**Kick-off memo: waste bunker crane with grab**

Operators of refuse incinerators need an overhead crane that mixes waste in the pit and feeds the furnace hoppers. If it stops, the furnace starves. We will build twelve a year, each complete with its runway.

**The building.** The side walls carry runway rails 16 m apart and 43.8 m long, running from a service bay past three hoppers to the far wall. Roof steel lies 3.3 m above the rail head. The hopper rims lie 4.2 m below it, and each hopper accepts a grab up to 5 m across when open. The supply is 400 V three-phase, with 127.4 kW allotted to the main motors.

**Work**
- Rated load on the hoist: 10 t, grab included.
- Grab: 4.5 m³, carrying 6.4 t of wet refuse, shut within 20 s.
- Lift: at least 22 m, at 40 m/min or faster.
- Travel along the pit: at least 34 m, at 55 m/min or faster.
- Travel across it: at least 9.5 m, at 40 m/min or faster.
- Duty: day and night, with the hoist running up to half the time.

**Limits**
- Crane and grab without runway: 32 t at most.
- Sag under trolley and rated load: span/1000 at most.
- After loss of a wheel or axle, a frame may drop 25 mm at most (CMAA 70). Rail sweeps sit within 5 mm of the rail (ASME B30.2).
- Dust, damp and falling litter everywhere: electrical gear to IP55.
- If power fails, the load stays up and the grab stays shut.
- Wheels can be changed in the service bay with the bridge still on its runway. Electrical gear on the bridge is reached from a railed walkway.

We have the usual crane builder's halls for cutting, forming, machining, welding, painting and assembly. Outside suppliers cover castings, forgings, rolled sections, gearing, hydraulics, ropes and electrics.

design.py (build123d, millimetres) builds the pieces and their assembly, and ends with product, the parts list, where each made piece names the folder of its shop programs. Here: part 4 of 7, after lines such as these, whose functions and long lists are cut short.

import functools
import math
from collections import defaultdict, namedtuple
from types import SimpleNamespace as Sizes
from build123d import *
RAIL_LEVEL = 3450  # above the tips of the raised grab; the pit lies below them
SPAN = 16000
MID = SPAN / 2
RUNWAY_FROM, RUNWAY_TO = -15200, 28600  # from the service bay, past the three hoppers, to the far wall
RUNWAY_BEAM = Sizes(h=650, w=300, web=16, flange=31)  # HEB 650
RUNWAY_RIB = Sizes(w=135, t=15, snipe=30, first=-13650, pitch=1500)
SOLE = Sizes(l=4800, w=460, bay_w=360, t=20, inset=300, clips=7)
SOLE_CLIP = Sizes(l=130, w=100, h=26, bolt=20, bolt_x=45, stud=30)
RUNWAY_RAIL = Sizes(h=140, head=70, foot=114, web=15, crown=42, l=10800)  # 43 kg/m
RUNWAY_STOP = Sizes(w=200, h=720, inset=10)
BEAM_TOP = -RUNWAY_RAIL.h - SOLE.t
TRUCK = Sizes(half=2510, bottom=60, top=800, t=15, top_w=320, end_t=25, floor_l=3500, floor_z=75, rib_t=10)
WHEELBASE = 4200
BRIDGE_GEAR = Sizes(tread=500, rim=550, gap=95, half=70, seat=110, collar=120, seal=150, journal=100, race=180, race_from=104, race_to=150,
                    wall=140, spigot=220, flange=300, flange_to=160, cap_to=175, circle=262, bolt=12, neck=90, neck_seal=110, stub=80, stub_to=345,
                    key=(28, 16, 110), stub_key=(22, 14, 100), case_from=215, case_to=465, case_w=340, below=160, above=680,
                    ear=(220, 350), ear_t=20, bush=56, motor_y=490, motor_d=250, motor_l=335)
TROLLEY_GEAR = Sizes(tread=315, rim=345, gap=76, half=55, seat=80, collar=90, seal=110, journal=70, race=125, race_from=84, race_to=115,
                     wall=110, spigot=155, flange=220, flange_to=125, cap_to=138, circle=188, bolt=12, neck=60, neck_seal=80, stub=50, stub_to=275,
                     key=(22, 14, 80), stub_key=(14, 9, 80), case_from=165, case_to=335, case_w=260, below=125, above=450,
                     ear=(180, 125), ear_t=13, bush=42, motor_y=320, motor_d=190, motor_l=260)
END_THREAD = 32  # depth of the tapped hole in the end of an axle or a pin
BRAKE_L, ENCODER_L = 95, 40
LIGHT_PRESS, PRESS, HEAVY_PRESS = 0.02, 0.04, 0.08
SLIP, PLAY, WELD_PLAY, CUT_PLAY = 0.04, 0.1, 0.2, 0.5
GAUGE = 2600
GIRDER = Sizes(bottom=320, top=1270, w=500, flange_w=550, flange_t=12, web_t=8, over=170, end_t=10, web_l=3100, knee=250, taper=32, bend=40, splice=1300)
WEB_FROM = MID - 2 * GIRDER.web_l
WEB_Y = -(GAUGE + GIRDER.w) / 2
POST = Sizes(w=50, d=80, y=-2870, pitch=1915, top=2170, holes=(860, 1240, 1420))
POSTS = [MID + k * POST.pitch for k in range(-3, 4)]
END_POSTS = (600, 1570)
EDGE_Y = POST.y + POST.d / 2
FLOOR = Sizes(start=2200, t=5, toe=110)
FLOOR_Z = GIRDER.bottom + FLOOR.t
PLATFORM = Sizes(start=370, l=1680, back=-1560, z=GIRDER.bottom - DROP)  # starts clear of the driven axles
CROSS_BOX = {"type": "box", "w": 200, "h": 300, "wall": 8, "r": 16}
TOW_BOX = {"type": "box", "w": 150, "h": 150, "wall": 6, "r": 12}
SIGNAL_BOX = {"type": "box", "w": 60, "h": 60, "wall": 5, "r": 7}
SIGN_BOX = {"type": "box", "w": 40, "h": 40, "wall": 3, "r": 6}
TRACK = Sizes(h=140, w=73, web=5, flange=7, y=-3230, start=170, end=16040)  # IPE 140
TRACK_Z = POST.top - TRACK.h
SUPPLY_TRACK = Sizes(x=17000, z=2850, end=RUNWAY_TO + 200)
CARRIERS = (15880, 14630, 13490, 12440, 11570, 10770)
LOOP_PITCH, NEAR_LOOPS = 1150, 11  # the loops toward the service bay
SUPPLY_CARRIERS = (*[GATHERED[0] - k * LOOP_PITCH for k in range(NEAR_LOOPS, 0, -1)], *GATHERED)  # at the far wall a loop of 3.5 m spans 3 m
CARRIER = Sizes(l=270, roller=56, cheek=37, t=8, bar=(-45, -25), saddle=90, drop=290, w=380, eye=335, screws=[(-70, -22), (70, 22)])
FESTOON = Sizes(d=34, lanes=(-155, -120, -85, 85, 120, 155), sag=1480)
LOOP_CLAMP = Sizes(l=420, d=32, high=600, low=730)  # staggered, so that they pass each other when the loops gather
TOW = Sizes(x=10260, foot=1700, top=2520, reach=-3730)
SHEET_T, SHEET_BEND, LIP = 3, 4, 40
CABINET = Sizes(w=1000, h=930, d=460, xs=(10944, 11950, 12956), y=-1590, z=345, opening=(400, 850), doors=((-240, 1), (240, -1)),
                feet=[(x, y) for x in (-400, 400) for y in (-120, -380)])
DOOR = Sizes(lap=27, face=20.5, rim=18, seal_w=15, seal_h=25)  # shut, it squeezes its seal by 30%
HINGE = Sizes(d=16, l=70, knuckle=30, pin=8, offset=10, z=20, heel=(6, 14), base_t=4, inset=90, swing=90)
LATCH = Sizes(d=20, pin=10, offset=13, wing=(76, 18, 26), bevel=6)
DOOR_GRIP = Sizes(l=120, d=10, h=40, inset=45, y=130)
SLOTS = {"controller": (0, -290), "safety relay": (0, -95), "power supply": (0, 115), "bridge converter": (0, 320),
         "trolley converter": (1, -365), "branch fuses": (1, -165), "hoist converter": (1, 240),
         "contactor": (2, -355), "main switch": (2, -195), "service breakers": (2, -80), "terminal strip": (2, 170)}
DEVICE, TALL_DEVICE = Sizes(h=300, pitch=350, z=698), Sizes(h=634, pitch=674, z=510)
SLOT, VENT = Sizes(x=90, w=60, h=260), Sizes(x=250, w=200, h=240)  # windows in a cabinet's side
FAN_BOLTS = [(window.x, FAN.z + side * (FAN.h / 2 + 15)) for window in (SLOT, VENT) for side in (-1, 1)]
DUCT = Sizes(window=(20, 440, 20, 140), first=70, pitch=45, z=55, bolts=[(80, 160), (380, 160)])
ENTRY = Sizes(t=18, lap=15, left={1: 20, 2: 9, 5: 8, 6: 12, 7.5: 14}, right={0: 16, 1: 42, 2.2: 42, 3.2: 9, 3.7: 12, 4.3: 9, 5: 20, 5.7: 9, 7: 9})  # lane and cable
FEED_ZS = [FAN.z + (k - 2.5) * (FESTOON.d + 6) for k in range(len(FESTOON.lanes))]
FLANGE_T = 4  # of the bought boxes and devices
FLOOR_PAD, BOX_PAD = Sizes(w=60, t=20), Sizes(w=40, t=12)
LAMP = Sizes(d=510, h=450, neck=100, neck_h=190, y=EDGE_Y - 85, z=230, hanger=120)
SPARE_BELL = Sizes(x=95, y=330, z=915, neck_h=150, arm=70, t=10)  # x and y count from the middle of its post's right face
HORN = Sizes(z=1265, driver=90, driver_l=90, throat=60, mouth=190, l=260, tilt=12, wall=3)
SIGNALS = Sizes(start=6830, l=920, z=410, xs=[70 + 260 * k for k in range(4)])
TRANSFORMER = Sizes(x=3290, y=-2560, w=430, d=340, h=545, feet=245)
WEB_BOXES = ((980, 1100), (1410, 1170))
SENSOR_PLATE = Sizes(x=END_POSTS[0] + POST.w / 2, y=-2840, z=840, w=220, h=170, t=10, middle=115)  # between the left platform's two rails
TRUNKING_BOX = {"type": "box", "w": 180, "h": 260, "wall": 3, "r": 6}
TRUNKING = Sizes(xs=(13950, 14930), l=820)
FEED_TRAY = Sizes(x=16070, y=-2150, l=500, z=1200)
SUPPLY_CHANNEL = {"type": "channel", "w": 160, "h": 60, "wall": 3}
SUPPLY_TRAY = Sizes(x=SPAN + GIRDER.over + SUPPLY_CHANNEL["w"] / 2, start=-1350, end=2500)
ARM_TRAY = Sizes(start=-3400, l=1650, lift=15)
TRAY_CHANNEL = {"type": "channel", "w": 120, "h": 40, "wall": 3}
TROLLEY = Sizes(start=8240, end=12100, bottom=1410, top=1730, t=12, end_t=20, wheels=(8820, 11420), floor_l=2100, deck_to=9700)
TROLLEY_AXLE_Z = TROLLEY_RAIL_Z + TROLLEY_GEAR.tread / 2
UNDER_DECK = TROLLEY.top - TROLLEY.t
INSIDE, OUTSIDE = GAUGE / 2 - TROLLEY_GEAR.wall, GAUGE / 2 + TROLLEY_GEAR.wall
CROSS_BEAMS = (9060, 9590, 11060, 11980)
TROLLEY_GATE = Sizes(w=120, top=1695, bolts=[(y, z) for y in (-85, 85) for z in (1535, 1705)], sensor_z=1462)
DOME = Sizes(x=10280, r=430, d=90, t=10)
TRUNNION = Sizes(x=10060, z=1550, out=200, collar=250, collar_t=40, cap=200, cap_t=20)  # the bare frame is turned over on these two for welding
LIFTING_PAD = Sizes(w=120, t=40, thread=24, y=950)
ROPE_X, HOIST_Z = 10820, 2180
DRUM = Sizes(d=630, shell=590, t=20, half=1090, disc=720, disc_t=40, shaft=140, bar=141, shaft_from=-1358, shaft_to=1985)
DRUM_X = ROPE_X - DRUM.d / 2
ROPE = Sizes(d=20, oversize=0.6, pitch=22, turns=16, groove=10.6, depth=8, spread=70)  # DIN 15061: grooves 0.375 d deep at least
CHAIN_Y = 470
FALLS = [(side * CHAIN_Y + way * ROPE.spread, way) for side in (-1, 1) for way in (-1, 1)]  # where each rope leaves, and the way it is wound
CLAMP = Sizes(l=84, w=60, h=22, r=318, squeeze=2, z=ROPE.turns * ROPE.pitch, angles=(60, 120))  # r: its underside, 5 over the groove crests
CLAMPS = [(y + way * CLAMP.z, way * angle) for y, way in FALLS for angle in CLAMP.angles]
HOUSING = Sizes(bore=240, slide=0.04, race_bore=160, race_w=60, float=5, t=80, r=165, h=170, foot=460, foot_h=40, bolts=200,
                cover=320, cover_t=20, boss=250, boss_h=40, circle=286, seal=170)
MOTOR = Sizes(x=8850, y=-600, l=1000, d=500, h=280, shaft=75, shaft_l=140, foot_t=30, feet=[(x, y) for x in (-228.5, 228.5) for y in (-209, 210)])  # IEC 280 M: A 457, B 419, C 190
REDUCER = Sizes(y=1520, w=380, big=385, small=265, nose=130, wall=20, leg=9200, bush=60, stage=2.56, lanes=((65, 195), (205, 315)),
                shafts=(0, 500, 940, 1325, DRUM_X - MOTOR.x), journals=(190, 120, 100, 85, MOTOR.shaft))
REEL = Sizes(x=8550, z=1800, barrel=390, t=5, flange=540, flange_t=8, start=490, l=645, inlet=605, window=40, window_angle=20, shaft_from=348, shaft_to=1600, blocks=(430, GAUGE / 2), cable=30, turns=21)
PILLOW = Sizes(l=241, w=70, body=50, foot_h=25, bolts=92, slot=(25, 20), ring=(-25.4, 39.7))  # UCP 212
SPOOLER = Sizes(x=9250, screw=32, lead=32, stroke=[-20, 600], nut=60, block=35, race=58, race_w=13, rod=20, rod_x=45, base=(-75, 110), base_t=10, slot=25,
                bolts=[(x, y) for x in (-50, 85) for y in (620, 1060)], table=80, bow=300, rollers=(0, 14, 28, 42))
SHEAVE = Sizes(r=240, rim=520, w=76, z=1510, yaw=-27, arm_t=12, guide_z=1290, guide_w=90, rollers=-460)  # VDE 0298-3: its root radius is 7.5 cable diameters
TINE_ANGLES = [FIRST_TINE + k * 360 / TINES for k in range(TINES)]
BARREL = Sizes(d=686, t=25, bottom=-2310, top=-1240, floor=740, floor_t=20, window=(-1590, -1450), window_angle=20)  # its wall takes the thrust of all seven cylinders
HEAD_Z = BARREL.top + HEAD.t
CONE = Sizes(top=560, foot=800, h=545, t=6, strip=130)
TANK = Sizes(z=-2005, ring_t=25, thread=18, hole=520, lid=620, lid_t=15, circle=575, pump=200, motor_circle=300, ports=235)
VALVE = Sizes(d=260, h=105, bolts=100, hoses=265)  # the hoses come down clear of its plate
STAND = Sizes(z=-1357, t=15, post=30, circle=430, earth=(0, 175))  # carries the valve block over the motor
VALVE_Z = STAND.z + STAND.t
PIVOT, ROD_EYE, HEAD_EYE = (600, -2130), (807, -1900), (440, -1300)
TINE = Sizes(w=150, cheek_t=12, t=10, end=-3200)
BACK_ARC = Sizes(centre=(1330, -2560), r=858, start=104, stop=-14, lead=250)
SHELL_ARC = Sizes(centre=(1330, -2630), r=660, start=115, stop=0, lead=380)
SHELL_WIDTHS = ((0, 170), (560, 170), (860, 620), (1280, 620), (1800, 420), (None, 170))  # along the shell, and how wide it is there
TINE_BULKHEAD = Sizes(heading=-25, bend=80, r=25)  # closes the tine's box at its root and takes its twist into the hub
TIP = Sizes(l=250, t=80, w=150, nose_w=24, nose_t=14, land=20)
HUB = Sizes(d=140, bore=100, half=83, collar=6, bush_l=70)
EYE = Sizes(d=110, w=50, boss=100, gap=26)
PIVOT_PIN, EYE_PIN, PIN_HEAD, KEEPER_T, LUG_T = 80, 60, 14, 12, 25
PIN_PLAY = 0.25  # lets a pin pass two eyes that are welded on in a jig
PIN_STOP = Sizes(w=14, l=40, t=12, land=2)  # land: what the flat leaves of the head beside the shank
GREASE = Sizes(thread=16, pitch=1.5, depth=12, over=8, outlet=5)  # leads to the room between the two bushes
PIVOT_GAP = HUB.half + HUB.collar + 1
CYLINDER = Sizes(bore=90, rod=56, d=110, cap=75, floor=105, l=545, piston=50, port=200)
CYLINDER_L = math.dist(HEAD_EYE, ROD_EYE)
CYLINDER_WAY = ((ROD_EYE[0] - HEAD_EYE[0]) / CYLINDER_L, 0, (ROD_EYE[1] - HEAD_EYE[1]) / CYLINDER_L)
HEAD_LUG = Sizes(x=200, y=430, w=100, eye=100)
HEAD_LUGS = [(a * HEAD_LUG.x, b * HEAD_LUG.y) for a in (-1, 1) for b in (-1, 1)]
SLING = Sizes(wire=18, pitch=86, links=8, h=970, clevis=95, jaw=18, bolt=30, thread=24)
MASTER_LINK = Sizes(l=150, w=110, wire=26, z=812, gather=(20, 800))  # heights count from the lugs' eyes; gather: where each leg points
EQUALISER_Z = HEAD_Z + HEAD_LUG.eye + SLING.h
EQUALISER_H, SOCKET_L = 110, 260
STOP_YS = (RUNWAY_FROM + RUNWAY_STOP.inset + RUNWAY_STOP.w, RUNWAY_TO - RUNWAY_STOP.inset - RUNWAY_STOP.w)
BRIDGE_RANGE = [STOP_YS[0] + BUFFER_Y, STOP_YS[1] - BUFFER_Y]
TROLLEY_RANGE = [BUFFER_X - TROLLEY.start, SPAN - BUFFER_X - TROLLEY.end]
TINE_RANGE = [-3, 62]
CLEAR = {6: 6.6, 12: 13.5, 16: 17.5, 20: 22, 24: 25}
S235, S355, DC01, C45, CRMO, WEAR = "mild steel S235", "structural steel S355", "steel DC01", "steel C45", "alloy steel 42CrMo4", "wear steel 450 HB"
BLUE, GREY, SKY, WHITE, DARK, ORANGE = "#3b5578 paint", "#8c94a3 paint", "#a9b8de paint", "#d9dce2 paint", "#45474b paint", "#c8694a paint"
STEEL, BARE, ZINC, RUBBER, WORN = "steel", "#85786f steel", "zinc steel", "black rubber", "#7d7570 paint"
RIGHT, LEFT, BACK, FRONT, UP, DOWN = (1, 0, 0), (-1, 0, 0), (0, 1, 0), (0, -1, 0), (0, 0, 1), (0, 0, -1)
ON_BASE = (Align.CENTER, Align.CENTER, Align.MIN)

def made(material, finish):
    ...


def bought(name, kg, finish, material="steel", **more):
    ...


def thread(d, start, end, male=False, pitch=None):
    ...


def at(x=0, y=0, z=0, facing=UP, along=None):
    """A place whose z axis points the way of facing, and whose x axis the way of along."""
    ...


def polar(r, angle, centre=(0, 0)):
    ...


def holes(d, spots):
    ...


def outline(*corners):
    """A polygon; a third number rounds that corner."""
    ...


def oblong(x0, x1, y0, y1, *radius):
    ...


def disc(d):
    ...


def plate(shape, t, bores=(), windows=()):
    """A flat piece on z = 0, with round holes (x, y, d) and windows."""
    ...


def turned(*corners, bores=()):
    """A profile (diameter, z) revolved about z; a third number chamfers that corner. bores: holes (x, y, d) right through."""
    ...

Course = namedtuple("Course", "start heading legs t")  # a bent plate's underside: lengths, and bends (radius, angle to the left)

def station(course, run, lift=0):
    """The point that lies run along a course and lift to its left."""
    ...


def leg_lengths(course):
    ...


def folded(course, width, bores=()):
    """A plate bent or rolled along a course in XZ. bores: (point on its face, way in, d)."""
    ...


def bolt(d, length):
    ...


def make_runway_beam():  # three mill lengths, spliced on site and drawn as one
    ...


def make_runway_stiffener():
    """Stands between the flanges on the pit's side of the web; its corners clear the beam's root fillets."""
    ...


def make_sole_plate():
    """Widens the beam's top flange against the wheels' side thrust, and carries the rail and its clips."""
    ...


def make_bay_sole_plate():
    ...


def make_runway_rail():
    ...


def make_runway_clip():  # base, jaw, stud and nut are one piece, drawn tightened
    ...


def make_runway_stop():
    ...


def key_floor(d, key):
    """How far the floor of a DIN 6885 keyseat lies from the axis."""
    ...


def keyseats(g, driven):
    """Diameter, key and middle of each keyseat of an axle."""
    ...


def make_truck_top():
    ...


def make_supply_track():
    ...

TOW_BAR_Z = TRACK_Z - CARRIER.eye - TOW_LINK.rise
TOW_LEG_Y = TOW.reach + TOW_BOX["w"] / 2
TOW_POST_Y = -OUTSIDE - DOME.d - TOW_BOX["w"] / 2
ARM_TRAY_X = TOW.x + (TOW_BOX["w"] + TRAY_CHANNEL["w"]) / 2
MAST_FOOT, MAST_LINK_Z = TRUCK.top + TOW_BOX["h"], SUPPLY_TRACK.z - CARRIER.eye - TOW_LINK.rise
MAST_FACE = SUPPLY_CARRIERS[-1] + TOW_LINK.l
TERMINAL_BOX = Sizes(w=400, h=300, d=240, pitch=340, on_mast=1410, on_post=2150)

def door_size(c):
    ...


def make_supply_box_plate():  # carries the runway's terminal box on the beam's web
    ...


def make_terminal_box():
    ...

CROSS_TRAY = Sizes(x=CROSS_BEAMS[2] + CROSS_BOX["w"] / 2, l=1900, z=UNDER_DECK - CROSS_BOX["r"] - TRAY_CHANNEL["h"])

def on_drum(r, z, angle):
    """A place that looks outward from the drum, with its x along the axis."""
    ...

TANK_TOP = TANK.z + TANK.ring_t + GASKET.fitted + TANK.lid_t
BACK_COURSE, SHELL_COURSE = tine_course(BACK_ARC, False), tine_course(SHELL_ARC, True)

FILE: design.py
SHELL_ROWS = [(sum(leg_lengths(SHELL_COURSE)) if run is None else run, w) for run, w in SHELL_WIDTHS]
TIP_R = SHELL_ARC.centre[0] + SHELL_ARC.r - TINE.t / 2  # the tip meets both shell and back, and closes the box

@made(S355, BARE)
def make_tine_cheek():
    back, inner = ([polar(a.r, turn, a.centre) for turn in (a.start, 45, a.stop)] for a in (BACK_ARC, SHELL_ARC))
    nose, heel = polar(-420, BACK_ARC.start - 90, back[0]), polar(-600, SHELL_ARC.start - 90, inner[0])
    toe = back[2][0] + (back[2][1] - TINE.end) * math.tan(math.radians(BACK_ARC.stop))
    knuckle = polar(170, SHELL_ARC.start, heel)
    with BuildPart() as piece:
        with BuildSketch() as side:
            with BuildLine():
                ThreePointArc(*back)
                Polyline(back[2], (toe, TINE.end), (inner[2][0], TINE.end), inner[2])
                ThreePointArc(*inner)
                Polyline(inner[0], heel, knuckle, nose, back[0])
            make_face()
            fillet([side.vertices().sort_by_distance((*corner, 0))[0] for corner in (heel, knuckle, nose)], 85)
            with Locations(PIVOT):
                Circle((HUB.d + WELD_PLAY) / 2, mode=Mode.SUBTRACT)
            with Locations(ROD_EYE):
                Circle((EYE.boss + WELD_PLAY) / 2, mode=Mode.SUBTRACT)
        extrude(amount=TINE.cheek_t, dir=UP)
    return piece.part


@made(S355, BARE)
def make_tine_back():
    return folded(BACK_COURSE, TINE.w + 20)


def bulkhead_course():
    """Straight out from the hub, round a bend that lies on the shell, and past the rod's eye up to the back."""
    def over(point, arc):
        return sum(n * (p - c) for n, p, c in zip(polar(1, arc.start), point, arc.centre)) - arc.r
    s, outer = TINE_BULKHEAD, TINE_BULKHEAD.r + TINE.t
    start, rise = polar(TINE.t / 2, s.heading - 90, polar(HUB.d / 2, s.heading, PIVOT)), s.heading + s.bend
    beside = polar(outer, s.heading + 90, start)
    down = (outer - over(beside, SHELL_ARC)) / math.cos(math.radians(SHELL_ARC.start - s.heading))
    bend_end = polar(s.r, rise - 90, polar(down, s.heading, beside))
    up = -over(bend_end, BACK_ARC) / math.cos(math.radians(BACK_ARC.start - rise))
    return Course(start, s.heading, [down, (outer, s.bend), up], TINE.t)


BULKHEAD_COURSE, BULKHEAD_W = bulkhead_course(), TINE.w - 2 * TINE.cheek_t - WELD_PLAY


@made(S355, BARE)
def make_tine_bulkhead():
    return folded(BULKHEAD_COURSE, BULKHEAD_W)


@made(WEAR, BARE)
def make_tine_shell():
    """A rolled plate, trimmed to a spearhead."""
    def across(run, w):
        (r0, z0), (r1, z1) = (station(SHELL_COURSE, run, lift) for lift in (-TINE.t, 2 * TINE.t))
        return Wire.make_polygon([(r0, -w / 2, z0), (r0, w / 2, z0), (r1, w / 2, z1), (r1, -w / 2, z1)])
    spans = [Solid.make_loft([across(a + (b - a) * k / 12, v + (w - v) * k / 12) for k in range(13)]) for (a, v), (b, w) in zip(SHELL_ROWS, SHELL_ROWS[1:])]
    rolled = folded(SHELL_COURSE, BARREL.d)
    with BuildPart() as piece:
        add(spans)
        add(rolled, mode=Mode.INTERSECT)
    return piece.part


@made(S355, BARE)
def make_tine_hub():
    return turned((HUB.bore, -HUB.half, 1), (HUB.d, -HUB.half, 1), (HUB.d, HUB.half, 1), (HUB.bore, HUB.half, 1))


@made(S355, BARE)
def make_eye_boss():
    return turned((EYE_PIN, EYE.gap, 1), (EYE.boss, EYE.gap, 1), (EYE.boss, HUB.half, 1), (EYE_PIN, HUB.half, 1))


def tip_outline():
    return outline((0, -TIP.w / 2), (TIP.land, -TIP.w / 2), (TIP.l, -TIP.nose_w / 2), (TIP.l, TIP.nose_w / 2), (TIP.land, TIP.w / 2), (0, TIP.w / 2))


@made(WEAR, BARE)
def make_tine_tip():
    plan, bevel = tip_outline(), outline((TIP.land, TIP.t), (TIP.l, TIP.nose_t), (TIP.l, TIP.t))
    with BuildPart() as piece:
        extrude(plan, TIP.t)
        extrude(Plane.XZ * bevel, TIP.w, both=True, mode=Mode.SUBTRACT)
    return piece.part


@made("phosphor bronze", "bronze")
def make_pivot_bush():
    s, d = HUB, HUB.bore + HEAVY_PRESS
    return turned((PIVOT_PIN, s.half - s.bush_l, 1), (d, s.half - s.bush_l, 1), (d, s.half), (s.d - 15, s.half), (s.d - 15, s.half + s.collar), (PIVOT_PIN, s.half + s.collar, 1))


def pin(d, half):
    """A headed pin through lugs whose outer faces lie half to each side. The flat of its head lies against a stop, so that it can't turn in them."""
    blank = turned((0, END_THREAD - half), (16, END_THREAD - half), (16, -half), (d - PIN_PLAY, -half, 2), (d - PIN_PLAY, half), (d + 20, half), (d + 20, half + PIN_HEAD, 2), (0, half + PIN_HEAD))
    with BuildPart() as piece:
        add(blank)
        split(bisect_by=Plane.YZ.offset(d / 2 + PIN_STOP.land), keep=Keep.BOTTOM)
    return piece.part


@made(S355, BARE)
def make_pin_stop():
    return plate(oblong(0, PIN_STOP.w, -PIN_STOP.l / 2, PIN_STOP.l / 2), PIN_STOP.t)


PIVOT_HALF, HEAD_HALF = PIVOT_GAP + LUG_T, EYE.gap + LUG_T


@made(CRMO, STEEL)
def make_pivot_pin():
    blank = pin(PIVOT_PIN, PIVOT_HALF)
    with BuildPart() as piece:
        add(blank)
        with Locations((0, 0, PIVOT_HALF + PIN_HEAD)):
            Hole(GREASE.thread / 2, GREASE.depth)
            Hole((GREASE.thread - GREASE.pitch) / 2, PIVOT_HALF + PIN_HEAD + GREASE.over)
        with Locations(at(facing=RIGHT)):
            Cylinder(GREASE.outlet / 2, PIVOT_PIN, align=ON_BASE, mode=Mode.SUBTRACT)
    return piece.part


@made(CRMO, STEEL)
def make_rod_pin():
    return pin(EYE_PIN, HUB.half)


@made(CRMO, STEEL)
def make_head_pin():
    return pin(EYE_PIN, HEAD_HALF)


@made(S355, ZINC)
def make_pivot_keeper():
    return plate(disc(PIVOT_PIN + 20), KEEPER_T, [(0, 0, CLEAR[16])])


@made(S355, ZINC)
def make_eye_keeper():
    return plate(disc(EYE_PIN + 20), KEEPER_T, [(0, 0, CLEAR[16])])


@bought("flat grease nipple DIN 3404 M16 x 1.5", 0.03, ZINC, threads=[thread(GREASE.thread, (0, 0, 0), (0, 0, -8), True, GREASE.pitch)])
def make_grease_nipple():
    return turned((0, -8), (GREASE.thread, -8), (GREASE.thread, 0), (19, 0), (19, 5), (10, 5), (10, 8), (16, 8), (16, 11), (0, 11))


RAM = "double-acting hydraulic cylinder 90/56 x 330, 250 bar, with spherical eyes 60"
LEVER = math.dist(PIVOT, ROD_EYE), math.degrees(math.atan2(ROD_EYE[1] - PIVOT[1], ROD_EYE[0] - PIVOT[0]))
STROKE = [math.dist(HEAD_EYE, polar(LEVER[0], LEVER[1] - turn, PIVOT)) - CYLINDER_L for turn in TINE_RANGE]


@bought(RAM, 20, DARK)
def make_cylinder_barrel():
    s = CYLINDER
    gland = s.floor + s.piston + STROKE[1] - STROKE[0]
    tube = turned((0, s.cap), (s.d, s.cap, 8), (s.d, s.l, 4), (s.rod + PLAY, s.l), (s.rod + PLAY, gland), (s.bore, gland), (s.bore, s.floor), (0, s.floor))
    with BuildPart() as piece:
        add(tube)
        Cylinder(EYE.d / 2, EYE.w, rotation=(90, 0, 0))
        Box(s.bore - 10, EYE.w, s.cap + 5, align=ON_BASE)
        with Locations((s.d / 2 + 8, 0, s.port)):
            Box(32, 76, 70)
        Cylinder(EYE_PIN / 2, EYE.w, rotation=(90, 0, 0), mode=Mode.SUBTRACT)
    return piece.part


@bought(RAM, 15, "chrome")
def make_cylinder_rod():
    s, top = CYLINDER, CYLINDER.floor - STROKE[0] - CYLINDER_L
    rod = turned((0, top), (s.bore - PLAY, top), (s.bore - PLAY, top + s.piston), (s.rod, top + s.piston), (s.rod, -75), (EYE.w - 4, -65), (EYE.w - 4, -40), (0, -40))
    with BuildPart() as piece:
        add(rod)
        Cylinder(EYE.d / 2, EYE.w, rotation=(90, 0, 0))
        Cylinder(EYE_PIN / 2, EYE.w, rotation=(90, 0, 0), mode=Mode.SUBTRACT)
    return piece.part


# Suspension

FORK = LUG_T / 2 + 0.5 + SLING.jaw  # half the width over a fork's jaws


def fork(height):
    """Two jaws round a bolt along y at the origin, joined above."""
    side = outline((-36, -36, 30), (36, -36, 30), (36, height, 10), (-36, height, 10))
    with BuildPart() as piece:
        extrude(Plane.XZ * side, FORK, both=True)
        Box(80, LUG_T + 1, 116, mode=Mode.SUBTRACT)
        Cylinder((SLING.bolt + CUT_PLAY) / 2, 2 * FORK, rotation=(90, 0, 0), mode=Mode.SUBTRACT)
    return piece.part


def chain_link(l, w, wire):
    """Upright in XZ; l and w count along the middle of its wire, which has eight flats."""
    with BuildPart() as link:
        with BuildSketch(Plane.XZ):
            SlotOverall(l + wire, w + wire, rotation=90)
            SlotOverall(l - wire, w - wire, rotation=90, mode=Mode.SUBTRACT)
        extrude(amount=wire / 2, both=True)
        rims = link.edges().group_by(Axis.Y)
        chamfer(rims[0] + rims[-1], 0.3 * wire)
    return link.part


@bought("two-leg chain sling 18 mm, grade 80, 14 t, with master link and three clevises", 19, "blackened steel")
def make_chain_sling():  # drawn taut, in one piece
    s, m = SLING, MASTER_LINK
    clevis, link, master = fork(s.clevis - 5), chain_link(s.pitch + s.wire - 3, 2.5 * s.wire, s.wire), chain_link(m.l, m.w, m.wire)
    with BuildPart() as leg:
        with Locations(*[Pos(0, 0, s.clevis + (k + 0.5) * s.pitch) * Rot(0, 0, 90 * k) for k in range(s.links)]):
            add(link)
    with BuildPart() as piece:
        with Locations((0, CHAIN_Y, m.z)):
            add(master)
        with Locations(at(0, CHAIN_Y, s.h, DOWN, BACK)):
            add(clevis)
        for side in (-1, 1):
            foot, inward, rise = (side * HEAD_LUG.x, HEAD_LUG.y, 0), side * (m.gather[0] - HEAD_LUG.x), m.gather[1]
            for part, lean in ((leg.part, CHAIN_Y - HEAD_LUG.y), (clevis, 0)):
                with Locations(at(*foot, (inward, lean, rise), (rise, 0, -inward))):
                    add(part)
    return piece.part


@made(S355, WORN)
def make_equaliser():
    w, h = ROPE.spread, EQUALISER_H
    return plate(outline((-35, -42, 30), (35, -42, 30), (w + 60, h + 42, 36), (-w - 60, h + 42, 36)), LUG_T, holes(SLING.bolt + CUT_PLAY, [(0, 0), (-w, h), (w, h)]))


@bought("clevis bolt 30 mm, grade 80, with M24 end", 0.6, ZINC, threads=[thread(SLING.thread, (0, 0, -2 * FORK), (0, 0, -2 * FORK - END_THREAD), True)])
def make_clevis_bolt():
    s, end = SLING, -2 * FORK - END_THREAD
    return turned((0, end), (s.thread, end), (s.thread, -2 * FORK), (s.bolt, -2 * FORK, 1), (s.bolt, 0), (1.5 * s.bolt, 0), (1.5 * s.bolt, PIN_HEAD, 2), (0, PIN_HEAD))


@bought("wedge socket EN 13411-6 for 20 mm rope", 5, ZINC)
def make_wedge_socket():
    jaws, pocket = fork(90), outline((-36, 80), (60, 80), (24, SOCKET_L), (-20, SOCKET_L))
    with BuildPart() as piece:
        add(jaws)
        extrude(Plane.XZ * pocket, ROPE.d + 2, both=True)
    return piece.part


# Sub-assemblies. Each has a place, the body that carries it, the groups it is built in, and the body of what turns in it.

Unit = namedtuple("Unit", "name place body groups turns", defaults=((), None))
Group = namedtuple("Group", "name way travel")
Copy = namedtuple("Copy", "name unit box own_box body groups step")
CRANE = Pos(0, 0, RAIL_LEVEL)
SIDES, GIRDER_YS = (("left", 0, RIGHT), ("right", SPAN, LEFT)), (("near", -GAUGE / 2, BACK), ("far", GAUGE / 2, FRONT))
TROLLEY_GROUP, DRUM_GROUP, GRAB_GROUP = Group("trolley", UP, 1500), Group("rope drum", UP, 1000), Group("grab", DOWN, 1000)

RUNWAY = [Unit("runway", CRANE, "runway")]
RUNWAYS = [Unit(f"{side} runway", CRANE * at(x), "runway") for side, x, _ in SIDES]
TRUCKS = [Unit(f"{side} truck", CRANE * at(x), "bridge", (Group(f"{side} truck", UP, 1000),)) for side, x, _ in SIDES]
BRIDGE_WHEELS = [Unit(f"{side} {kind} wheel", CRANE * at(x, y, BRIDGE_GEAR.tread / 2, inward), "bridge", truck.groups, f"{side} {kind} wheel")
                 for kind, y in (("drive", -WHEELBASE / 2), ("idler", WHEELBASE / 2)) for (side, x, inward), truck in zip(SIDES, TRUCKS)]
GIRDERS = [Unit(f"{side} girder", CRANE * at(0, y), "bridge", (Group(f"{side} girder", UP, 1500),)) for side, y, _ in GIRDER_YS]
SET_GIRDERS = [girder._replace(groups=()) for girder in GIRDERS]
BRIDGE = [Unit("bridge", CRANE, "bridge")]
CABINETS = [Unit(f"cabinet {k + 1}", CRANE * at(x, CABINET.y, CABINET.z, UP, FRONT), "bridge") for k, x in enumerate(CABINET.xs)]
CRAB = [Unit("trolley", CRANE, "trolley", (TROLLEY_GROUP,))]
SET_CRAB = [Unit("trolley", CRANE, "trolley")]
SIDE_BEAMS = [Unit(f"{side} side beam", CRANE * at(0, y), "trolley", (TROLLEY_GROUP, Group(f"{side} side beam", tuple(-v for v in inward), 300))) for side, y, inward in GIRDER_YS]
CRAB_SIDES = [side._replace(groups=(TROLLEY_GROUP,)) for side in SIDE_BEAMS]
TROLLEY_WHEELS = [Unit(f"{side} {kind} wheel", CRANE * at(x, y, TROLLEY_AXLE_Z, inward), "trolley", (TROLLEY_GROUP,), f"{side} {kind} wheel")
                  for kind, x in zip(("drive", "idler"), TROLLEY.wheels[::-1]) for side, y, inward in GIRDER_YS]
BRIDGE_BEARINGS, TROLLEY_BEARINGS = (wheels + [u._replace(name=u.name + " outer", place=u.place * Rot(0, 180, 0)) for u in wheels] for wheels in (BRIDGE_WHEELS, TROLLEY_WHEELS))
BRIDGE_DRIVES, TROLLEY_DRIVES = [u._replace(groups=()) for u in BRIDGE_WHEELS[:2]], TROLLEY_WHEELS[:2]
ROPE_DRUM = [Unit("drum", CRANE * at(DRUM_X, 0, HOIST_Z, BACK), "trolley", (TROLLEY_GROUP, DRUM_GROUP), "drum")]
DRUM_ENDS = [ROPE_DRUM[0]._replace(name=f"drum end {k + 1}", place=ROPE_DRUM[0].place * Rot(0, 180 * k, 0) * at(z=GAUGE / 2)) for k in range(2)]
WINCH = [ROPE_DRUM[0]._replace(groups=(TROLLEY_GROUP,))]
ROPE_GUARDS = [Unit(f"rope guard {k}", CRANE * at(DRUM_X, y, HOIST_Z), "trolley", (TROLLEY_GROUP,)) for k, y in enumerate((-CHAIN_Y, CHAIN_Y), 1)]
GEAR_SHAFTS = [WINCH[0]._replace(place=WINCH[0].place * at(x, 0, REDUCER.y), turns=f"{name} gear") for x, name in zip(REDUCER.shafts[1:], ("slow", "middle", "fast"))]
MOTOR_LINE = [Unit("hoist motor", CRANE * at(MOTOR.x, 0, HOIST_Z, BACK), "trolley", (TROLLEY_GROUP,), "hoist rotor")]
CABLE_DRUM = [Unit("reel", CRANE * at(REEL.x, 0, REEL.z, BACK), "trolley", (TROLLEY_GROUP, Group("cable drum", UP, 800)), "reel")]
REEL_BEARINGS = [CABLE_DRUM[0]._replace(name=f"reel bearing {k + 1}", place=CABLE_DRUM[0].place * at(z=y) * Rot(0, 180 * (1 - k), 0)) for k, y in enumerate(REEL.blocks)]
SET_REEL = [CABLE_DRUM[0]._replace(groups=(TROLLEY_GROUP,))]
SPOOL = [Unit("spooler", CRANE * at(SPOOLER.x, 0, REEL.z), "trolley", (TROLLEY_GROUP,), "spooler screw")]
GUIDE = [Unit("guide", CRANE * at(ROPE_X) * Rot(0, 0, SHEAVE.yaw), "trolley", (TROLLEY_GROUP,), "sheave")]
GRAB = [Unit("grab", CRANE * at(ROPE_X), "grab", (GRAB_GROUP,))]
ARMS = [Unit(str(k + 1), GRAB[0].place * Rot(0, 0, a), "grab", (GRAB_GROUP,), f"tine {k + 1}") for k, a in enumerate(TINE_ANGLES)]
TINE_UNITS = [u._replace(body=u.turns, groups=(GRAB_GROUP, Group(u.turns, (*polar(1, a), -0.3), 600))) for u, a in zip(ARMS, TINE_ANGLES)]


Leaf = namedtuple("Leaf", "door grip hinges latch")


def leaf(case, c, k):
    """Where a cabinet's door k, its grip, its two hinges and its latch stand. Door, grip and hinges are welded up aside."""
    (y, side), (w, h), name = c.doors[k], door_size(c), f"{case.name} door {k + 1}"
    place = case.place * at(c.d, y, c.h / 2, RIGHT)
    unit = Unit(name, place, "bridge", (Group(name, tuple(Plane(place).z_dir), 100),), name)
    grip = unit._replace(name=f"{name} grip", place=place * at(side * (w / 2 - DOOR_GRIP.inset), DOOR_GRIP.y, DOOR.face))
    hinges = [unit._replace(name=f"{name} hinge {end}", place=place * at(-side * (w / 2 + HINGE.offset), end * (h / 2 - HINGE.inset), along=(side, 0, 0))) for end in (-1, 1)]
    return Leaf(unit, grip, hinges, Unit(f"{case.name} latch", place * at(side * (w / 2 + LATCH.offset)), "bridge", (), f"{case.name} latch"))


LEAVES = [leaf(case, CABINET, k) for case in CABINETS for k in range(len(CABINET.doors))]
DOORS, HINGES, LATCHES = [l.door for l in LEAVES], [u for l in LEAVES for u in l.hinges], list({l.latch.name: l.latch for l in LEAVES}.values())


def festoon_units(name, places, fixed):
    bodies = [fixed, *[f"{name} {k}" for k in range(1, len(places))]]
    return [Unit(f"{name} {k}", CRANE * place, body) for k, (place, body) in enumerate(zip(places, bodies))]


TROLLEY_FESTOON = festoon_units("carrier", [at(x, TRACK.y, TRACK_Z) for x in CARRIERS], "bridge")
SUPPLY_FESTOON = festoon_units("supply carrier", [at(SUPPLY_TRACK.x, y, SUPPLY_TRACK.z, UP, FRONT) for y in SUPPLY_CARRIERS], "runway")
ANCHORED, TOWED = ([TROLLEY_FESTOON[end], SUPPLY_FESTOON[end]] for end in (0, -1))

COPIES, JOINS, LAST_STEP, BY_PIECE = [], [], {}, defaultdict(list)
OUT, IN, ACROSS, WITH_LAST, WOUND = "along its own z", "against its own z", "along its own x", "with the piece before", "wound"
OWN_WAYS = {OUT: UP, IN: DOWN, ACROSS: RIGHT}
TURNS = "{0.turns}"


def aim(place, way):
    """A direction, kept exact enough that each tine and its cylinder move in one plane."""
    return [round(v, 11) + 0.0 for v in (place * Pos(*way)).position - place.position]


def spot(*point, frame=CRANE):
    return [round(v, 3) + 0.0 for v in (frame * Pos(*point)).position]


def touching(a, b):
    p, q = (a.own_box, b.own_box) if a.unit == b.unit else (a.box, b.box)
    _, middle, widest = sorted(map(max, p.min - q.max, q.min - p.max))
    return widest < CUT_PLAY and middle < -CUT_PLAY


def fit(part, units, *places, way=OUT, travel=None, on="{0.body}", aside=None, **joins):
    """Copies of a piece at those places in each unit. It notes their body, the way they come in, and their joins to the named pieces that they touch.
    aside: the name of a group that is built first and then comes in as one, and its way."""
    shapes = []
    for unit in units:
        groups = unit.groups + ((Group(f"{unit.name} {aside[0]}", tuple(aim(unit.place, aside[1])), aside[2]),) if aside else ())
        for place in places or [at()]:
            in_unit, shape = (Compound.cast(part.wrapped.Moved(where.wrapped)) for where in (place, unit.place * place))
            name = f"{part.label}-{1 + len(BY_PIECE[part.label])}"
            box = shape.bounding_box(optimal=False)
            if way == WITH_LAST:
                step = LAST_STEP[unit.name]
                step["put"].append(name)
            elif way == WOUND:
                step = {"put": [name], "in_place": WOUND}
            else:
                come = aim(unit.place * place, OWN_WAYS[way]) if way in OWN_WAYS else aim(unit.place, way)
                step = {"put": [name], "from": come, "travel": travel or round(sum(abs(c * s) for c, s in zip(come, box.size))) + 10}
            LAST_STEP[unit.name] = step
            new = Copy(name, unit.name, box, in_unit.bounding_box(optimal=False), on.format(unit), groups, step)
            for kind, others in joins.items():
                JOINS.extend([name, old.name, kind] for other in others.split(", ") for old in BY_PIECE[other] if old.body == new.body and touching(new, old))
            COPIES.append(new)
            BY_PIECE[part.label].append(new)
            shapes.append(shape)
    return shapes


def order(copies, depth=0):
    """The steps as the assembly lists them; a group comes in when its last piece is on."""
    steps = []
    for copy in copies:
        if len(copy.groups) == depth:
            steps += [copy.step] if copy.step["put"][0] == copy.name else []
        elif copy is (members := [c for c in copies if c.groups[depth:depth + 1] == copy.groups[depth:depth + 1]])[-1]:
            group = copy.groups[depth]
            steps += [{"group": group.name, "steps": order(members, depth + 1)}, {"put": ["@" + group.name], "from": group.way, "travel": group.travel}]
    return steps


def twice(*places, about=0):
    """Those places, and the same turned half round the upright through x = about."""
    return [*places, *[Pos(2 * about, 0, 0) * Rot(0, 0, 180) * place for place in places]]


def both_ends(*places, t=0):
    """Those places and their mirror images at the other end of the bridge, for a piece that is symmetric about its own z = t / 2."""
    mirrored = lambda v: Vector(-v.X, v.Y, v.Z)
    return [*places, *[Location(Plane(mirrored(p.origin + t * p.z_dir) + Vector(SPAN, 0, 0), x_dir=mirrored(p.x_dir), z_dir=-mirrored(p.z_dir))) for p in map(Plane, places)]]


def platform_edges(y):
    return both_ends(at(PLATFORM.start, y + FLOOR.t / 2, PLATFORM.z + FLOOR.toe / 2, FRONT))


def spread(places, spots, z=0):
    return [place * at(x, y, z) for place in places for x, y in spots]


def straps(places, pitch, z=FLANGE_T):
    return spread(places, [(0, -pitch / 2), (0, pitch / 2)], z)


def key_place(g, k):
    d, key, z = keyseats(g, driven=True)[k]
    return at(key_floor(d, key), 0, z)


def ears(g, z):
    return [at(side * g.ear[0], g.ear[1], z) for side in (-1, 1)]


def on_motor(g, z):
    return at(0, g.motor_y, g.case_to + z)


def on_pin(eye, z=0, facing=UP):
    return at(eye[0], 0, eye[1], FRONT) * at(0, 0, z, facing)


def beside_pin(eye, d, half):
    return on_pin(eye, half) * at(d / 2 + PIN_STOP.land + PLAY)


def device_size(name):
    return TALL_DEVICE if name == "hoist converter" else DEVICE


def slot(name):
    k, y = SLOTS[name]
    return at(CABINET.xs[k] + y, CABINET.y - SHEET_T - BOX_PAD.t, CABINET.z + device_size(name).z, FRONT)


def device_screws(z):
    return [place for name in SLOTS for place in straps([slot(name)], device_size(name).pitch, z)]


def in_front(c, y=0):
    return at(c.d - SHEET_T, y, c.h / 2, RIGHT)


def on_end(side, spots, z=0, way=1):
    """Places on the cabinet row's left (-1) or right end, z outside it."""
    return [at(x, side * (CABINET.w / 2 + SHEET_T + z), height, (0, side * way, 0)) for x, height in spots]


def on_hub(s):
    return [at(0, s.bore / 2 + s.l, z, BACK) for z in s.zs]


def guard_sides(s, y):
    return [at(0, y - s.w / 2, 0, FRONT), at(0, y + s.w / 2 + SHEET_T, 0, FRONT)]


END_BOLTS = FAN_BOLTS + DUCT.bolts
EARTHS = [at(13750, CABINET.y - DUCT.first, CABINET.z, UP, LEFT), at(13000, CABINET.y - DUCT.first, CABINET.z + SHEET_T + FLOOR_PAD.t)]  # bridge and cabinets
CRAB_EARTH, GRAB_EARTH = at(9200, -1100, TROLLEY.top + FLOOR_PAD.t, UP, FRONT), at(*STAND.earth, VALVE_Z)
TRUCK_FACES = twice(at(0, -TRUCK.half - TRUCK.end_t, 0, FRONT))
BUFFER_FACES = spread(TRUCK_FACES, [(0, 0)], TRUCK.end_t)
ALL_POSTS = [*END_POSTS, *POSTS, *[SPAN - x for x in END_POSTS]]
LOW_POSTS = [x for x in ALL_POSTS if x not in POSTS]
WEB_XS = [WEB_FROM + k * GIRDER.web_l for k in range(4)]
JUNCTIONS = [at(x, WEB_Y - BOX_PAD.t, z, FRONT, along) for (x, z), along in zip(WEB_BOXES, (RIGHT, UP))]
BRIDGE_SENSOR = at(15000, PLATFORM.back + FLOOR.t + BOX_PAD.t, PLATFORM.z + FLOOR.toe / 2, BACK, UP)  # looks under the girders at the end wall
FRONT_SENSOR = at(SENSOR_PLATE.x + SENSOR_PLATE.middle, SENSOR_PLATE.y - SENSOR_PLATE.t, SENSOR_PLATE.z, FRONT)  # watches the runway ahead
TROLLEY_SENSOR = at(TROLLEY.end + 2 * TROLLEY.end_t, -GAUGE / 2, TROLLEY_GATE.sensor_z, RIGHT, UP)  # looks at the trolley stop
HOIST_SENSOR = at(CROSS_BEAMS[2], -300, UNDER_DECK - CROSS_BOX["h"] - BOX_PAD.t, DOWN)  # looks at the grab's lid: the working upper limit
BEAM_MID = BEAM_TOP - RUNWAY_BEAM.h / 2
SOLE_YS, RAIL_YS = (range(RUNWAY_FROM + SOLE.inset, RUNWAY_TO - SOLE.inset, length) for length in (SOLE.l, RUNWAY_RAIL.l))
SOLES = [at(0, y, BEAM_TOP + SOLE.t / 2, UP, BACK) for y in SOLE_YS]
CLIP_YS = [y + (k + 0.5) * SOLE.l / SOLE.clips for y in SOLE_YS for k in range(SOLE.clips)]
UNDER_BRIDGE = [f"Runway rail-{side * len(RAIL_YS) + sum(y < 0 for y in RAIL_YS)}" for side in range(2)]
SUPPLY_BOX = (SPAN + RUNWAY_BEAM.web / 2 + BOX_PAD.t, SUPPLY_CARRIERS[0], BEAM_MID)
MAST_BOX, CRAB_BOX = (SUPPLY_TRACK.x, MAST_FACE, TERMINAL_BOX.on_mast), (TOW.x - TOW_BOX["w"] / 2, TOW_POST_Y, TERMINAL_BOX.on_post)
BALLASTS = [at(x, EDGE_Y, (POST.holes[0] + POST.holes[2]) / 2, BACK, LEFT if x <= MID else RIGHT) for x in POSTS[1:5]]
SIGNAL_PLACES = [at(SIGNALS.start + x, EDGE_Y - SIGNAL_BOX["w"] / 2, SIGNALS.z - SIGNAL_BOX["h"] / 2 - FLOOR_PAD.t) for x in SIGNALS.xs]
BELL_ROOT, HORN_PLACE = at(POSTS[1] + POST.w / 2, POST.y, SPARE_BELL.z), at(POSTS[4] - POST.w / 2 - FLOOR_PAD.t, POST.y, HORN.z, LEFT)
STOP_BUTTON = (POSTS[-1], EDGE_Y, (POST.holes[1] + POST.holes[2]) / 2)
CRAB_STOP = at(TOW.x + TOW_BOX["w"] / 2 + BOX_PAD.t, TOW_POST_Y, 2390, RIGHT)
DOOR_INSIDE, ANY_DOOR = at(0, 0, DOOR.face - SHEET_T, DOWN), "Cabinet door, Filter door, Switch door"
SIGN_Y = POST.y - POST.d / 2 - SIGN_BOX["w"]
TRANSFORMER_FEET = [(TRANSFORMER.x + side * TRANSFORMER.feet, TRANSFORMER.y) for side in (-1, 1)]
PILLOW_FEET = [at(REEL.x + side * PILLOW.bolts, y, TROLLEY.top + PILLOW.foot_h) for y in REEL.blocks for side in (-1, 1)]
SPOOLER_FEET = spread([at()], SPOOLER.bolts, TROLLEY.top + SPOOLER.base_t - REEL.z)
TRUNNIONS = [at(TRUNNION.x, side * OUTSIDE, TRUNNION.z, (0, side, 0)) for side in (-1, 1)]
LIFTING_POINTS = [*[at(CROSS_BEAMS[0], side * LIFTING_PAD.y, TROLLEY.top) for side in (-1, 1)], at(CROSS_BEAMS[-1], LIFTING_PAD.y, UNDER_DECK)]
TROLLEY_FACES = [at(TROLLEY.start, 0, 0, LEFT), at(TROLLEY.end, 0, 0, RIGHT)]
CLAMP_PLACES = [on_drum(CLAMP.r, *clamp) for clamp in CLAMPS]
ROPE_PLACES = [at(0, 0, y, (0, 0, way)) for y, way in FALLS]
OTHER_HALVES = [place * Rot(0, 0, 180) for place in ROPE_PLACES]
COVER_FACE = at(z=HOUSING.t / 2 + HOUSING.boss_h)
RAM_PLACES = [at(r, 0, z, CYLINDER_WAY, (CYLINDER_WAY[2], 0, -CYLINDER_WAY[0])) for r, z in (HEAD_EYE, ROD_EYE)]
SHEAVE_EYE = (-SHEAVE.r, SHEAVE.z)
SLING_PINS = [*[at(x, y, HEAD_Z + HEAD_LUG.eye, BACK if y > 0 else FRONT) for x, y in HEAD_LUGS], *[at(0, side * CHAIN_Y, EQUALISER_Z, LEFT) for side in (-1, 1)],
              *[at(0, y, EQUALISER_Z + EQUALISER_H, LEFT) for y, _ in FALLS]]
WHEEL_SET, HOUSED, PUMP_SET, COVER = ("wheel set", FRONT, 600), ("cartridge", UP, 300), ("power unit", UP, 1200), ("cover", UP, 800)
CASE, END_WALL = ("case", UP, 1200), ("wall", UP, 200)
HOOD, SPOOLER_COVER = ("hood", UP, 800), ("spooler cover", UP, 300)


def on_cone(angle, top, foot):
    return Rot(0, 0, angle) * at(top, 0, HEAD_Z, (CONE.h, 0, foot - top), (foot - top, 0, -CONE.h))


# Cables, ropes and hoses

def run(body, d, *corners, frame=CRANE):
    """Points and directions of a cable that is laid round those corners."""
    corners = [Vector(c) for c in corners]
    legs = [b - a for a, b in zip(corners, corners[1:])]
    points = [(corners[0], legs[0])]
    for k, (corner, before, after) in enumerate(zip(corners[1:], legs, legs[1:])):
        back = min(4 * d * math.tan(math.radians(before.get_angle(after) / 2)) + d, before.length * (0.48 if k else 0.9), after.length * (0.48 if k < len(legs) - 2 else 0.9))
        points += [(corner - before.normalized() * back, before), (corner + after.normalized() * back, after)]
    return [[body, spot(*p, frame=frame), aim(frame, way.normalized())] for p, way in [*points, (corners[-1], legs[-1])]]


def cable(d, *stretches, finish=RUBBER):
    return {"d": d, "finish": finish, "through": [point for stretch in stretches for point in stretch]}


def laid(body, d, *corners, frame=CRANE, finish=RUBBER):
    return cable(d, run(body, d, *corners, frame=frame), finish=finish)


def into(place, mouth, way):
    """The last two corners of a cable that enters a piece straight, from that way."""
    return [(place * Pos(Vector(mouth) + Vector(way) * reach)).position for reach in (60, 0)]


SENSOR_PLUG, EARTH_WIRE = (0, -65, 45), "#9db52c plastic"
SADDLE_R = CARRIER.saddle + FESTOON.d / 2 + 1


def loops(units, lane, sag, clamped=False):
    """Over every saddle of a festoon, with a hanging loop between neighbours."""
    points = []
    for unit, after in zip(units, [*units[1:], None]):
        over = [((SADDLE_R, 0), UP), ((0, SADDLE_R), LEFT), ((-SADDLE_R, 0), DOWN)]
        if clamped and unit is not units[0]:
            over.insert(0, ((SADDLE_R, -LOOP_CLAMP.low), UP))
        if clamped and after:
            over.append(((-SADDLE_R, -LOOP_CLAMP.high), DOWN))
        if after:
            over.append(((-(after.place.position - unit.place.position).length / 2, -sag), LEFT))
        points += [[unit.body, spot(x, lane, z - CARRIER.drop, frame=unit.place), aim(unit.place, way)] for (x, z), way in over]
    return points


def loop_clamps(units):
    """Two bars squeeze the six cables on each leg of a loop."""
    legs = [(u, -SADDLE_R, LOOP_CLAMP.high) for u in units[:-1]] + [(u, SADDLE_R, LOOP_CLAMP.low) for u in units[1:]]
    return [laid(u.body, LOOP_CLAMP.d, *[(x + side * (FESTOON.d + LOOP_CLAMP.d) / 2, end * LOOP_CLAMP.l / 2, -CARRIER.drop - z) for end in (-1, 1)], frame=u.place, finish="#d8c3b4 steel")
            for u, x, z in legs for side in (-1, 1)]


def over_truck(d, x, y, z):
    """From the trunking on the girder into the tray over the end truck."""
    return [(x, y, z), (x, FEED_TRAY.y + 100, FEED_TRAY.z + d / 2 + 1)]

def trolley_feed(k):
    """From the cabinets over the festoon; then, two abreast and three deep, up the tow leg, along the arm's tray and round the post into the trolley's box."""
    lane, d = FESTOON.lanes[k], FESTOON.d
    y, z, (deep, abreast) = TRACK.y + lane, CABINET.z + FEED_ZS[k], ((d + 2) * n for n in divmod(k, 2))
    duct, saddle, first, last = CABINET.y - SLOT.x, TRACK_Z - CARRIER.drop - 100, CARRIERS[0] + SADDLE_R, CARRIERS[-1] - SADDLE_R
    x, rise, under, over = ARM_TRAY_X + abreast, TOW_LEG_Y + d - deep, TOW_BAR_Z - 140, TOW.top + ARM_TRAY.lift + TRAY_CHANNEL["wall"] + d / 2 + 1 + deep
    gland, tray = (CRAB_BOX[0] - 50 - deep, TOW_POST_Y + 145 + abreast), over_truck(d, first + (k - 2) * (d + 6), duct, z)
    return cable(d, run("bridge", d, (slot("terminal strip").position.X + 120, duct, z), *tray, (tray[1][0], y, tray[1][2]), (first, y, saddle)),
                 loops(TROLLEY_FESTOON, lane, FESTOON.sag, clamped=True),
                 run("trolley", d, (last, y, saddle), (last, y, under), (x, rise, under), (x, rise, over), (x, gland[1], over), (*gland, over), (*gland, CRAB_BOX[2] + TERMINAL_BOX.h / 2)),
                 finish="#b9bcc0 plastic")


def bridge_feed(k):
    lane, d = FESTOON.lanes[k], FESTOON.d
    x, saddle, first = SUPPLY_TRACK.x + lane, SUPPLY_TRACK.z - CARRIER.drop - 100, SUPPLY_CARRIERS[0] - SADDLE_R
    z, last = SUPPLY_BOX[2] - (k - 2.5) * (d + 6), SUPPLY_CARRIERS[-1] + SADDLE_R
    return cable(d, run("runway", d, (SUPPLY_BOX[0] + TERMINAL_BOX.d, first, z), (x, first, z), (x, first, saddle)), loops(SUPPLY_FESTOON, lane, FESTOON.sag),
                 run("bridge", d, (x, last, saddle), (x, last, saddle - 300), (x, MAST_FACE - 150, MAST_BOX[2] + TERMINAL_BOX.h / 2)), finish="#77797d plastic")


def drop(name, shift, lane):
    """From a device's terminals down to a lane in the duct along the cabinets' floor."""
    x, _, z = (slot(name) * Pos(shift, -device_size(name).h / 2)).position
    return [(x, CABINET.y - DUCT.first, z), along(x, lane)]


def along(x, lane):
    return x, CABINET.y - DUCT.first - DUCT.pitch * (lane % 8), CABINET.z + DUCT.z + 50 * (lane // 8)


def link(d, lane, a, b):
    return laid("bridge", d, *drop(*a, lane), *drop(*b, lane)[::-1])


def cores(d, lanes, a, b):
    """Single cores side by side, from one device to another."""
    return [link(d, lane, (a[0], a[1] + (d + 1) * k), (b[0], b[1] + (d + 1) * k)) for k, lane in enumerate(lanes)]


def in_trunking(start, lane, y, z):
    """From a device through the right gland plate, and up into the trunking."""
    x = TRUNKING.xs[0] - 250
    return [*drop(*start, lane), along(x, lane), (x, y, z)]


def to_mast(k, start, lane):
    """One of the four cables between the cabinets and the mast's terminal box: along the supply tray and the mast's beam."""
    d, y, z, shift = ENTRY.right[lane], CABINET.y, CABINET.z + FEED_ZS[0] + 48 * k, (-50, -2, 35, 55)[k]
    x, floor, end = SUPPLY_TRAY.x + shift, MAST_FOOT + SUPPLY_CHANNEL["wall"] + d / 2 + 1, (MAST_BOX[0] - 120 + shift, MAST_FACE - 80)
    return laid("bridge", d, *in_trunking(start, lane, y, z), (SPAN - 200, y, z), (x, y - 200, z), (x, SUPPLY_TRAY.start + 100, floor), (x, SUPPLY_TRAY.end + 100, floor), (*end, floor),
                (*end, MAST_BOX[2] - TERMINAL_BOX.h / 2))


def under_ramp(x, lane, side, toe_lane):
    """From a gland plate down to the floor, and across the walkway."""
    return [along(x - side * 120, lane), (x, along(x, lane)[1], FLOOR_Z + 10), by_toe(x, toe_lane)]


def by_toe(x, lane, z=0):
    return x, EDGE_Y + 25 + 15 * lane, FLOOR_Z + 10 + z


def ballast_gland(ballast, x, z):
    """A gland in whichever end of a ballast box hangs lower."""
    return min(((ballast * Pos(x, end * 240, z)).position for end in (-1, 1)), key=lambda p: p.Z)


def lamp_lead(ballast, x):
    start, side = ballast_gland(ballast, 70, 60), x + 480
    return laid("bridge", 12, start, (start.X, start.Y, 470), (side, start.Y, 470), (side, LAMP.y, 470), (side - 40, LAMP.y, 60), (x + 230, LAMP.y, 20), (x + LAMP.neck / 2, LAMP.y, 150))


def from_box(d, k, *corners, land=100 - INSIDE):
    """From the trolley's terminal box down beside the round pedestal to the deck, and on."""
    x, y, z = CRAB_BOX[0] - TERMINAL_BOX.d, TOW_POST_Y + 170 - 38 * k, CRAB_BOX[2] - 20
    fall, lane = DOME.x - DOME.r - 60, TROLLEY.deck_to - 30 - 38 * k
    return laid("trolley", d, (x, y, z), (fall, y, z), (fall, y, DECK_Z + 70), (lane, land, DECK_Z), *[(lane if cx is None else cx, cy, cz) for cx, cy, cz in corners])


def in_trays(d, k, lane, y, *corners):
    """Through the trolley's two trays as far as y, and on."""
    side, x, z = lane - INSIDE, CROSS_TRAY.x + TRAY_CHANNEL["w"] - lane, CROSS_TRAY.z + TRAY_CHANNEL["wall"] + d / 2 + 1
    return from_box(d, k, (x, side, TROLLEY.top + 5), (x, 60 - CROSS_TRAY.l / 2, z), (x, y, z), *[(x if cx is None else cx, cy, cz) for cx, cy, cz in corners], land=side)


def hose(arm, side):
    y, top, window = 20 * side, VALVE_Z + VALVE.h / 2, sum(BARREL.window) / 2
    port = arm.place * RAM_PLACES[0]
    return cable(18, run("grab", 18, (VALVE.d / 2 - 2, y, top), (VALVE.hoses, y, top), (VALVE.hoses, y, window - 20), (BARREL.d / 2 + 10, y, window - 20), frame=arm.place),
                 [[f"barrel {arm.name}", spot(CYLINDER.d / 2 + 24, y, CYLINDER.port, frame=port), aim(port, LEFT)]])


def in_grab(d, *corners, **look):
    return laid("grab", d, *corners, frame=GRAB[0].place, **look)


def tank_line(port, height):
    (x, y), z = port, VALVE_Z + VALVE.h / 2
    return in_grab(24, (x, y, TANK_TOP + height), (x, y, z), (x * VALVE.d / 2 / TANK.ports, y * VALVE.d / 2 / TANK.ports, z))


ROOF_LEAD, TRUNKING_GAP, TRUNKING_FRONT = CABINET.xs[1] + 45, TRUNKING.xs[1] - 80, WEB_Y - TRUNKING_BOX["w"] + 18
DECK_Z, CONDUIT = TROLLEY.top + 25, (WEB_Y - 14, GIRDER.top - 30)
BRIDGE_MOTOR = Sizes(x=BRIDGE_GEAR.case_to + 0.925 * BRIDGE_GEAR.motor_l, y=-WHEELBASE / 2, z=BRIDGE_GEAR.tread / 2 + BRIDGE_GEAR.motor_y,
                     tail=BRIDGE_GEAR.case_to + BRIDGE_GEAR.motor_l + BRAKE_L + ENCODER_L)
CRAB_MOTOR = Sizes(x=TROLLEY.wheels[1], y=GAUGE / 2 - TROLLEY_GEAR.case_to - 0.75 * TROLLEY_GEAR.motor_l, z=TROLLEY_AXLE_Z + TROLLEY_GEAR.motor_y,
                   tail=GAUGE / 2 - TROLLEY_GEAR.case_to - TROLLEY_GEAR.motor_l - BRAKE_L - ENCODER_L / 2)


def hinge(name, on, frame, **more):
    return {"name": name, "type": "hinge", "on": on, "moves": name, "at": spot(0, 0, 0, frame=frame), "axis": aim(frame, UP), **more}


def slide(name, on, frame, way, ends, **more):
    return {"name": name, "type": "slide", "on": on, "moves": name, "at": spot(0, 0, 0, frame=frame), "axis": aim(frame, way), "range": ends, **more}


def shares(spots):
    """How much of the towed carrier's travel each free carrier makes."""
    gaps = [min(abs(a - b), LOOP_PITCH) - CARRIER.l for a, b in zip(spots, spots[1:])]
    return [sum(gaps[:k]) / sum(gaps) for k in range(1, len(gaps))]


FOLLOWERS = [*[(u, share, "bridge", "trolley", TROLLEY_RANGE) for u, share in zip(TROLLEY_FESTOON[1:], shares(CARRIERS))],
             *[(u, share, "runway", "bridge", BRIDGE_RANGE) for u, share in zip(SUPPLY_FESTOON[1:], shares(SUPPLY_CARRIERS))]]
TOWS = [(TOWED[0], 1, "bridge", "trolley", TROLLEY_RANGE), (TOWED[1], 1, "runway", "bridge", BRIDGE_RANGE)]
TOW_WAYS = {"trolley": RIGHT, "bridge": LEFT}  # a carrier's x points to its festoon's fixed end
ROPE_A_DEGREE = math.pi * DRUM.d / 360
GEAR_TRAIN = [("drum", "Reducer output-1"), *[(u.turns, f"{u.turns.capitalize()} shaft-1") for u in GEAR_SHAFTS], ("hoist rotor", "Reducer input-1")]


def pose(bridge=0, trolley=0, lowered=0, shut=0):
    return {"bridge": bridge, "trolley": trolley, "drum": round(lowered / ROPE_A_DEGREE), **{u.turns: shut for u in ARMS}}


if __name__ == "__main__":
    assembly = Compound(children=[
        *fit(make_runway_beam(), RUNWAYS, at(0, RUNWAY_TO, BEAM_TOP - RUNWAY_BEAM.h, FRONT), way=UP),  # Runway beam
        *fit(make_runway_stiffener(), RUNWAY, *both_ends(*[at(RUNWAY_BEAM.web / 2, y, BEAM_MID, FRONT) for y in range(RUNWAY_RIB.first, RUNWAY_TO, RUNWAY_RIB.pitch)], t=RUNWAY_RIB.t),
             way=ACROSS, weld="Runway beam"),  # Runway stiffener
        *fit(make_bay_sole_plate(), RUNWAYS, SOLES[0], way=UP, weld="Runway beam"),  # Bay sole plate
        *fit(make_sole_plate(), RUNWAYS, *SOLES[1:], way=UP, weld="Runway beam"),  # Sole plate
        *fit(make_runway_rail(), RUNWAYS, *[at(0, y, -RUNWAY_RAIL.h, BACK) for y in RAIL_YS], way=UP, weld="Runway rail"),  # Runway rail
        *fit(make_runway_clip(), RUNWAYS, *[Pos(0, y) * p for y in CLIP_YS for p in twice(at(RUNWAY_RAIL.foot / 2, SOLE_CLIP.l / 2, -RUNWAY_RAIL.h, FRONT))],
             way=UP, travel=150, weld="Sole plate, Bay sole plate", clamp="Runway rail"),  # Runway clip
        *fit(make_runway_stop(), RUNWAYS, *[at(0, y + side * RUNWAY_STOP.w / 2, BEAM_TOP, FRONT, UP) for y, side in zip(STOP_YS, (-1, 1))], way=UP, weld="Runway beam"),  # Runway stop
        *fit(make_supply_track(), RUNWAY, at(SUPPLY_TRACK.x, SUPPLY_TRACK.end, SUPPLY_TRACK.z, FRONT), way=DOWN),  # Supply track
        *fit(make_supply_box_plate(), RUNWAY, at(*SUPPLY_BOX, RIGHT) * at(z=-BOX_PAD.t), weld="Runway beam"),  # Supply box plate
        *fit(make_terminal_box(), RUNWAY, at(*SUPPLY_BOX, RIGHT)),  # Terminal box
        *fit(bolt(6, 12), RUNWAY, *straps([at(*SUPPLY_BOX, RIGHT)], TERMINAL_BOX.pitch)),  # Bolt M6x12

        *fit(make_truck_top(), TRUCKS, *twice(at(z=TRUCK.top - TRUCK.t)), weld="Truck top"),  # Truck top
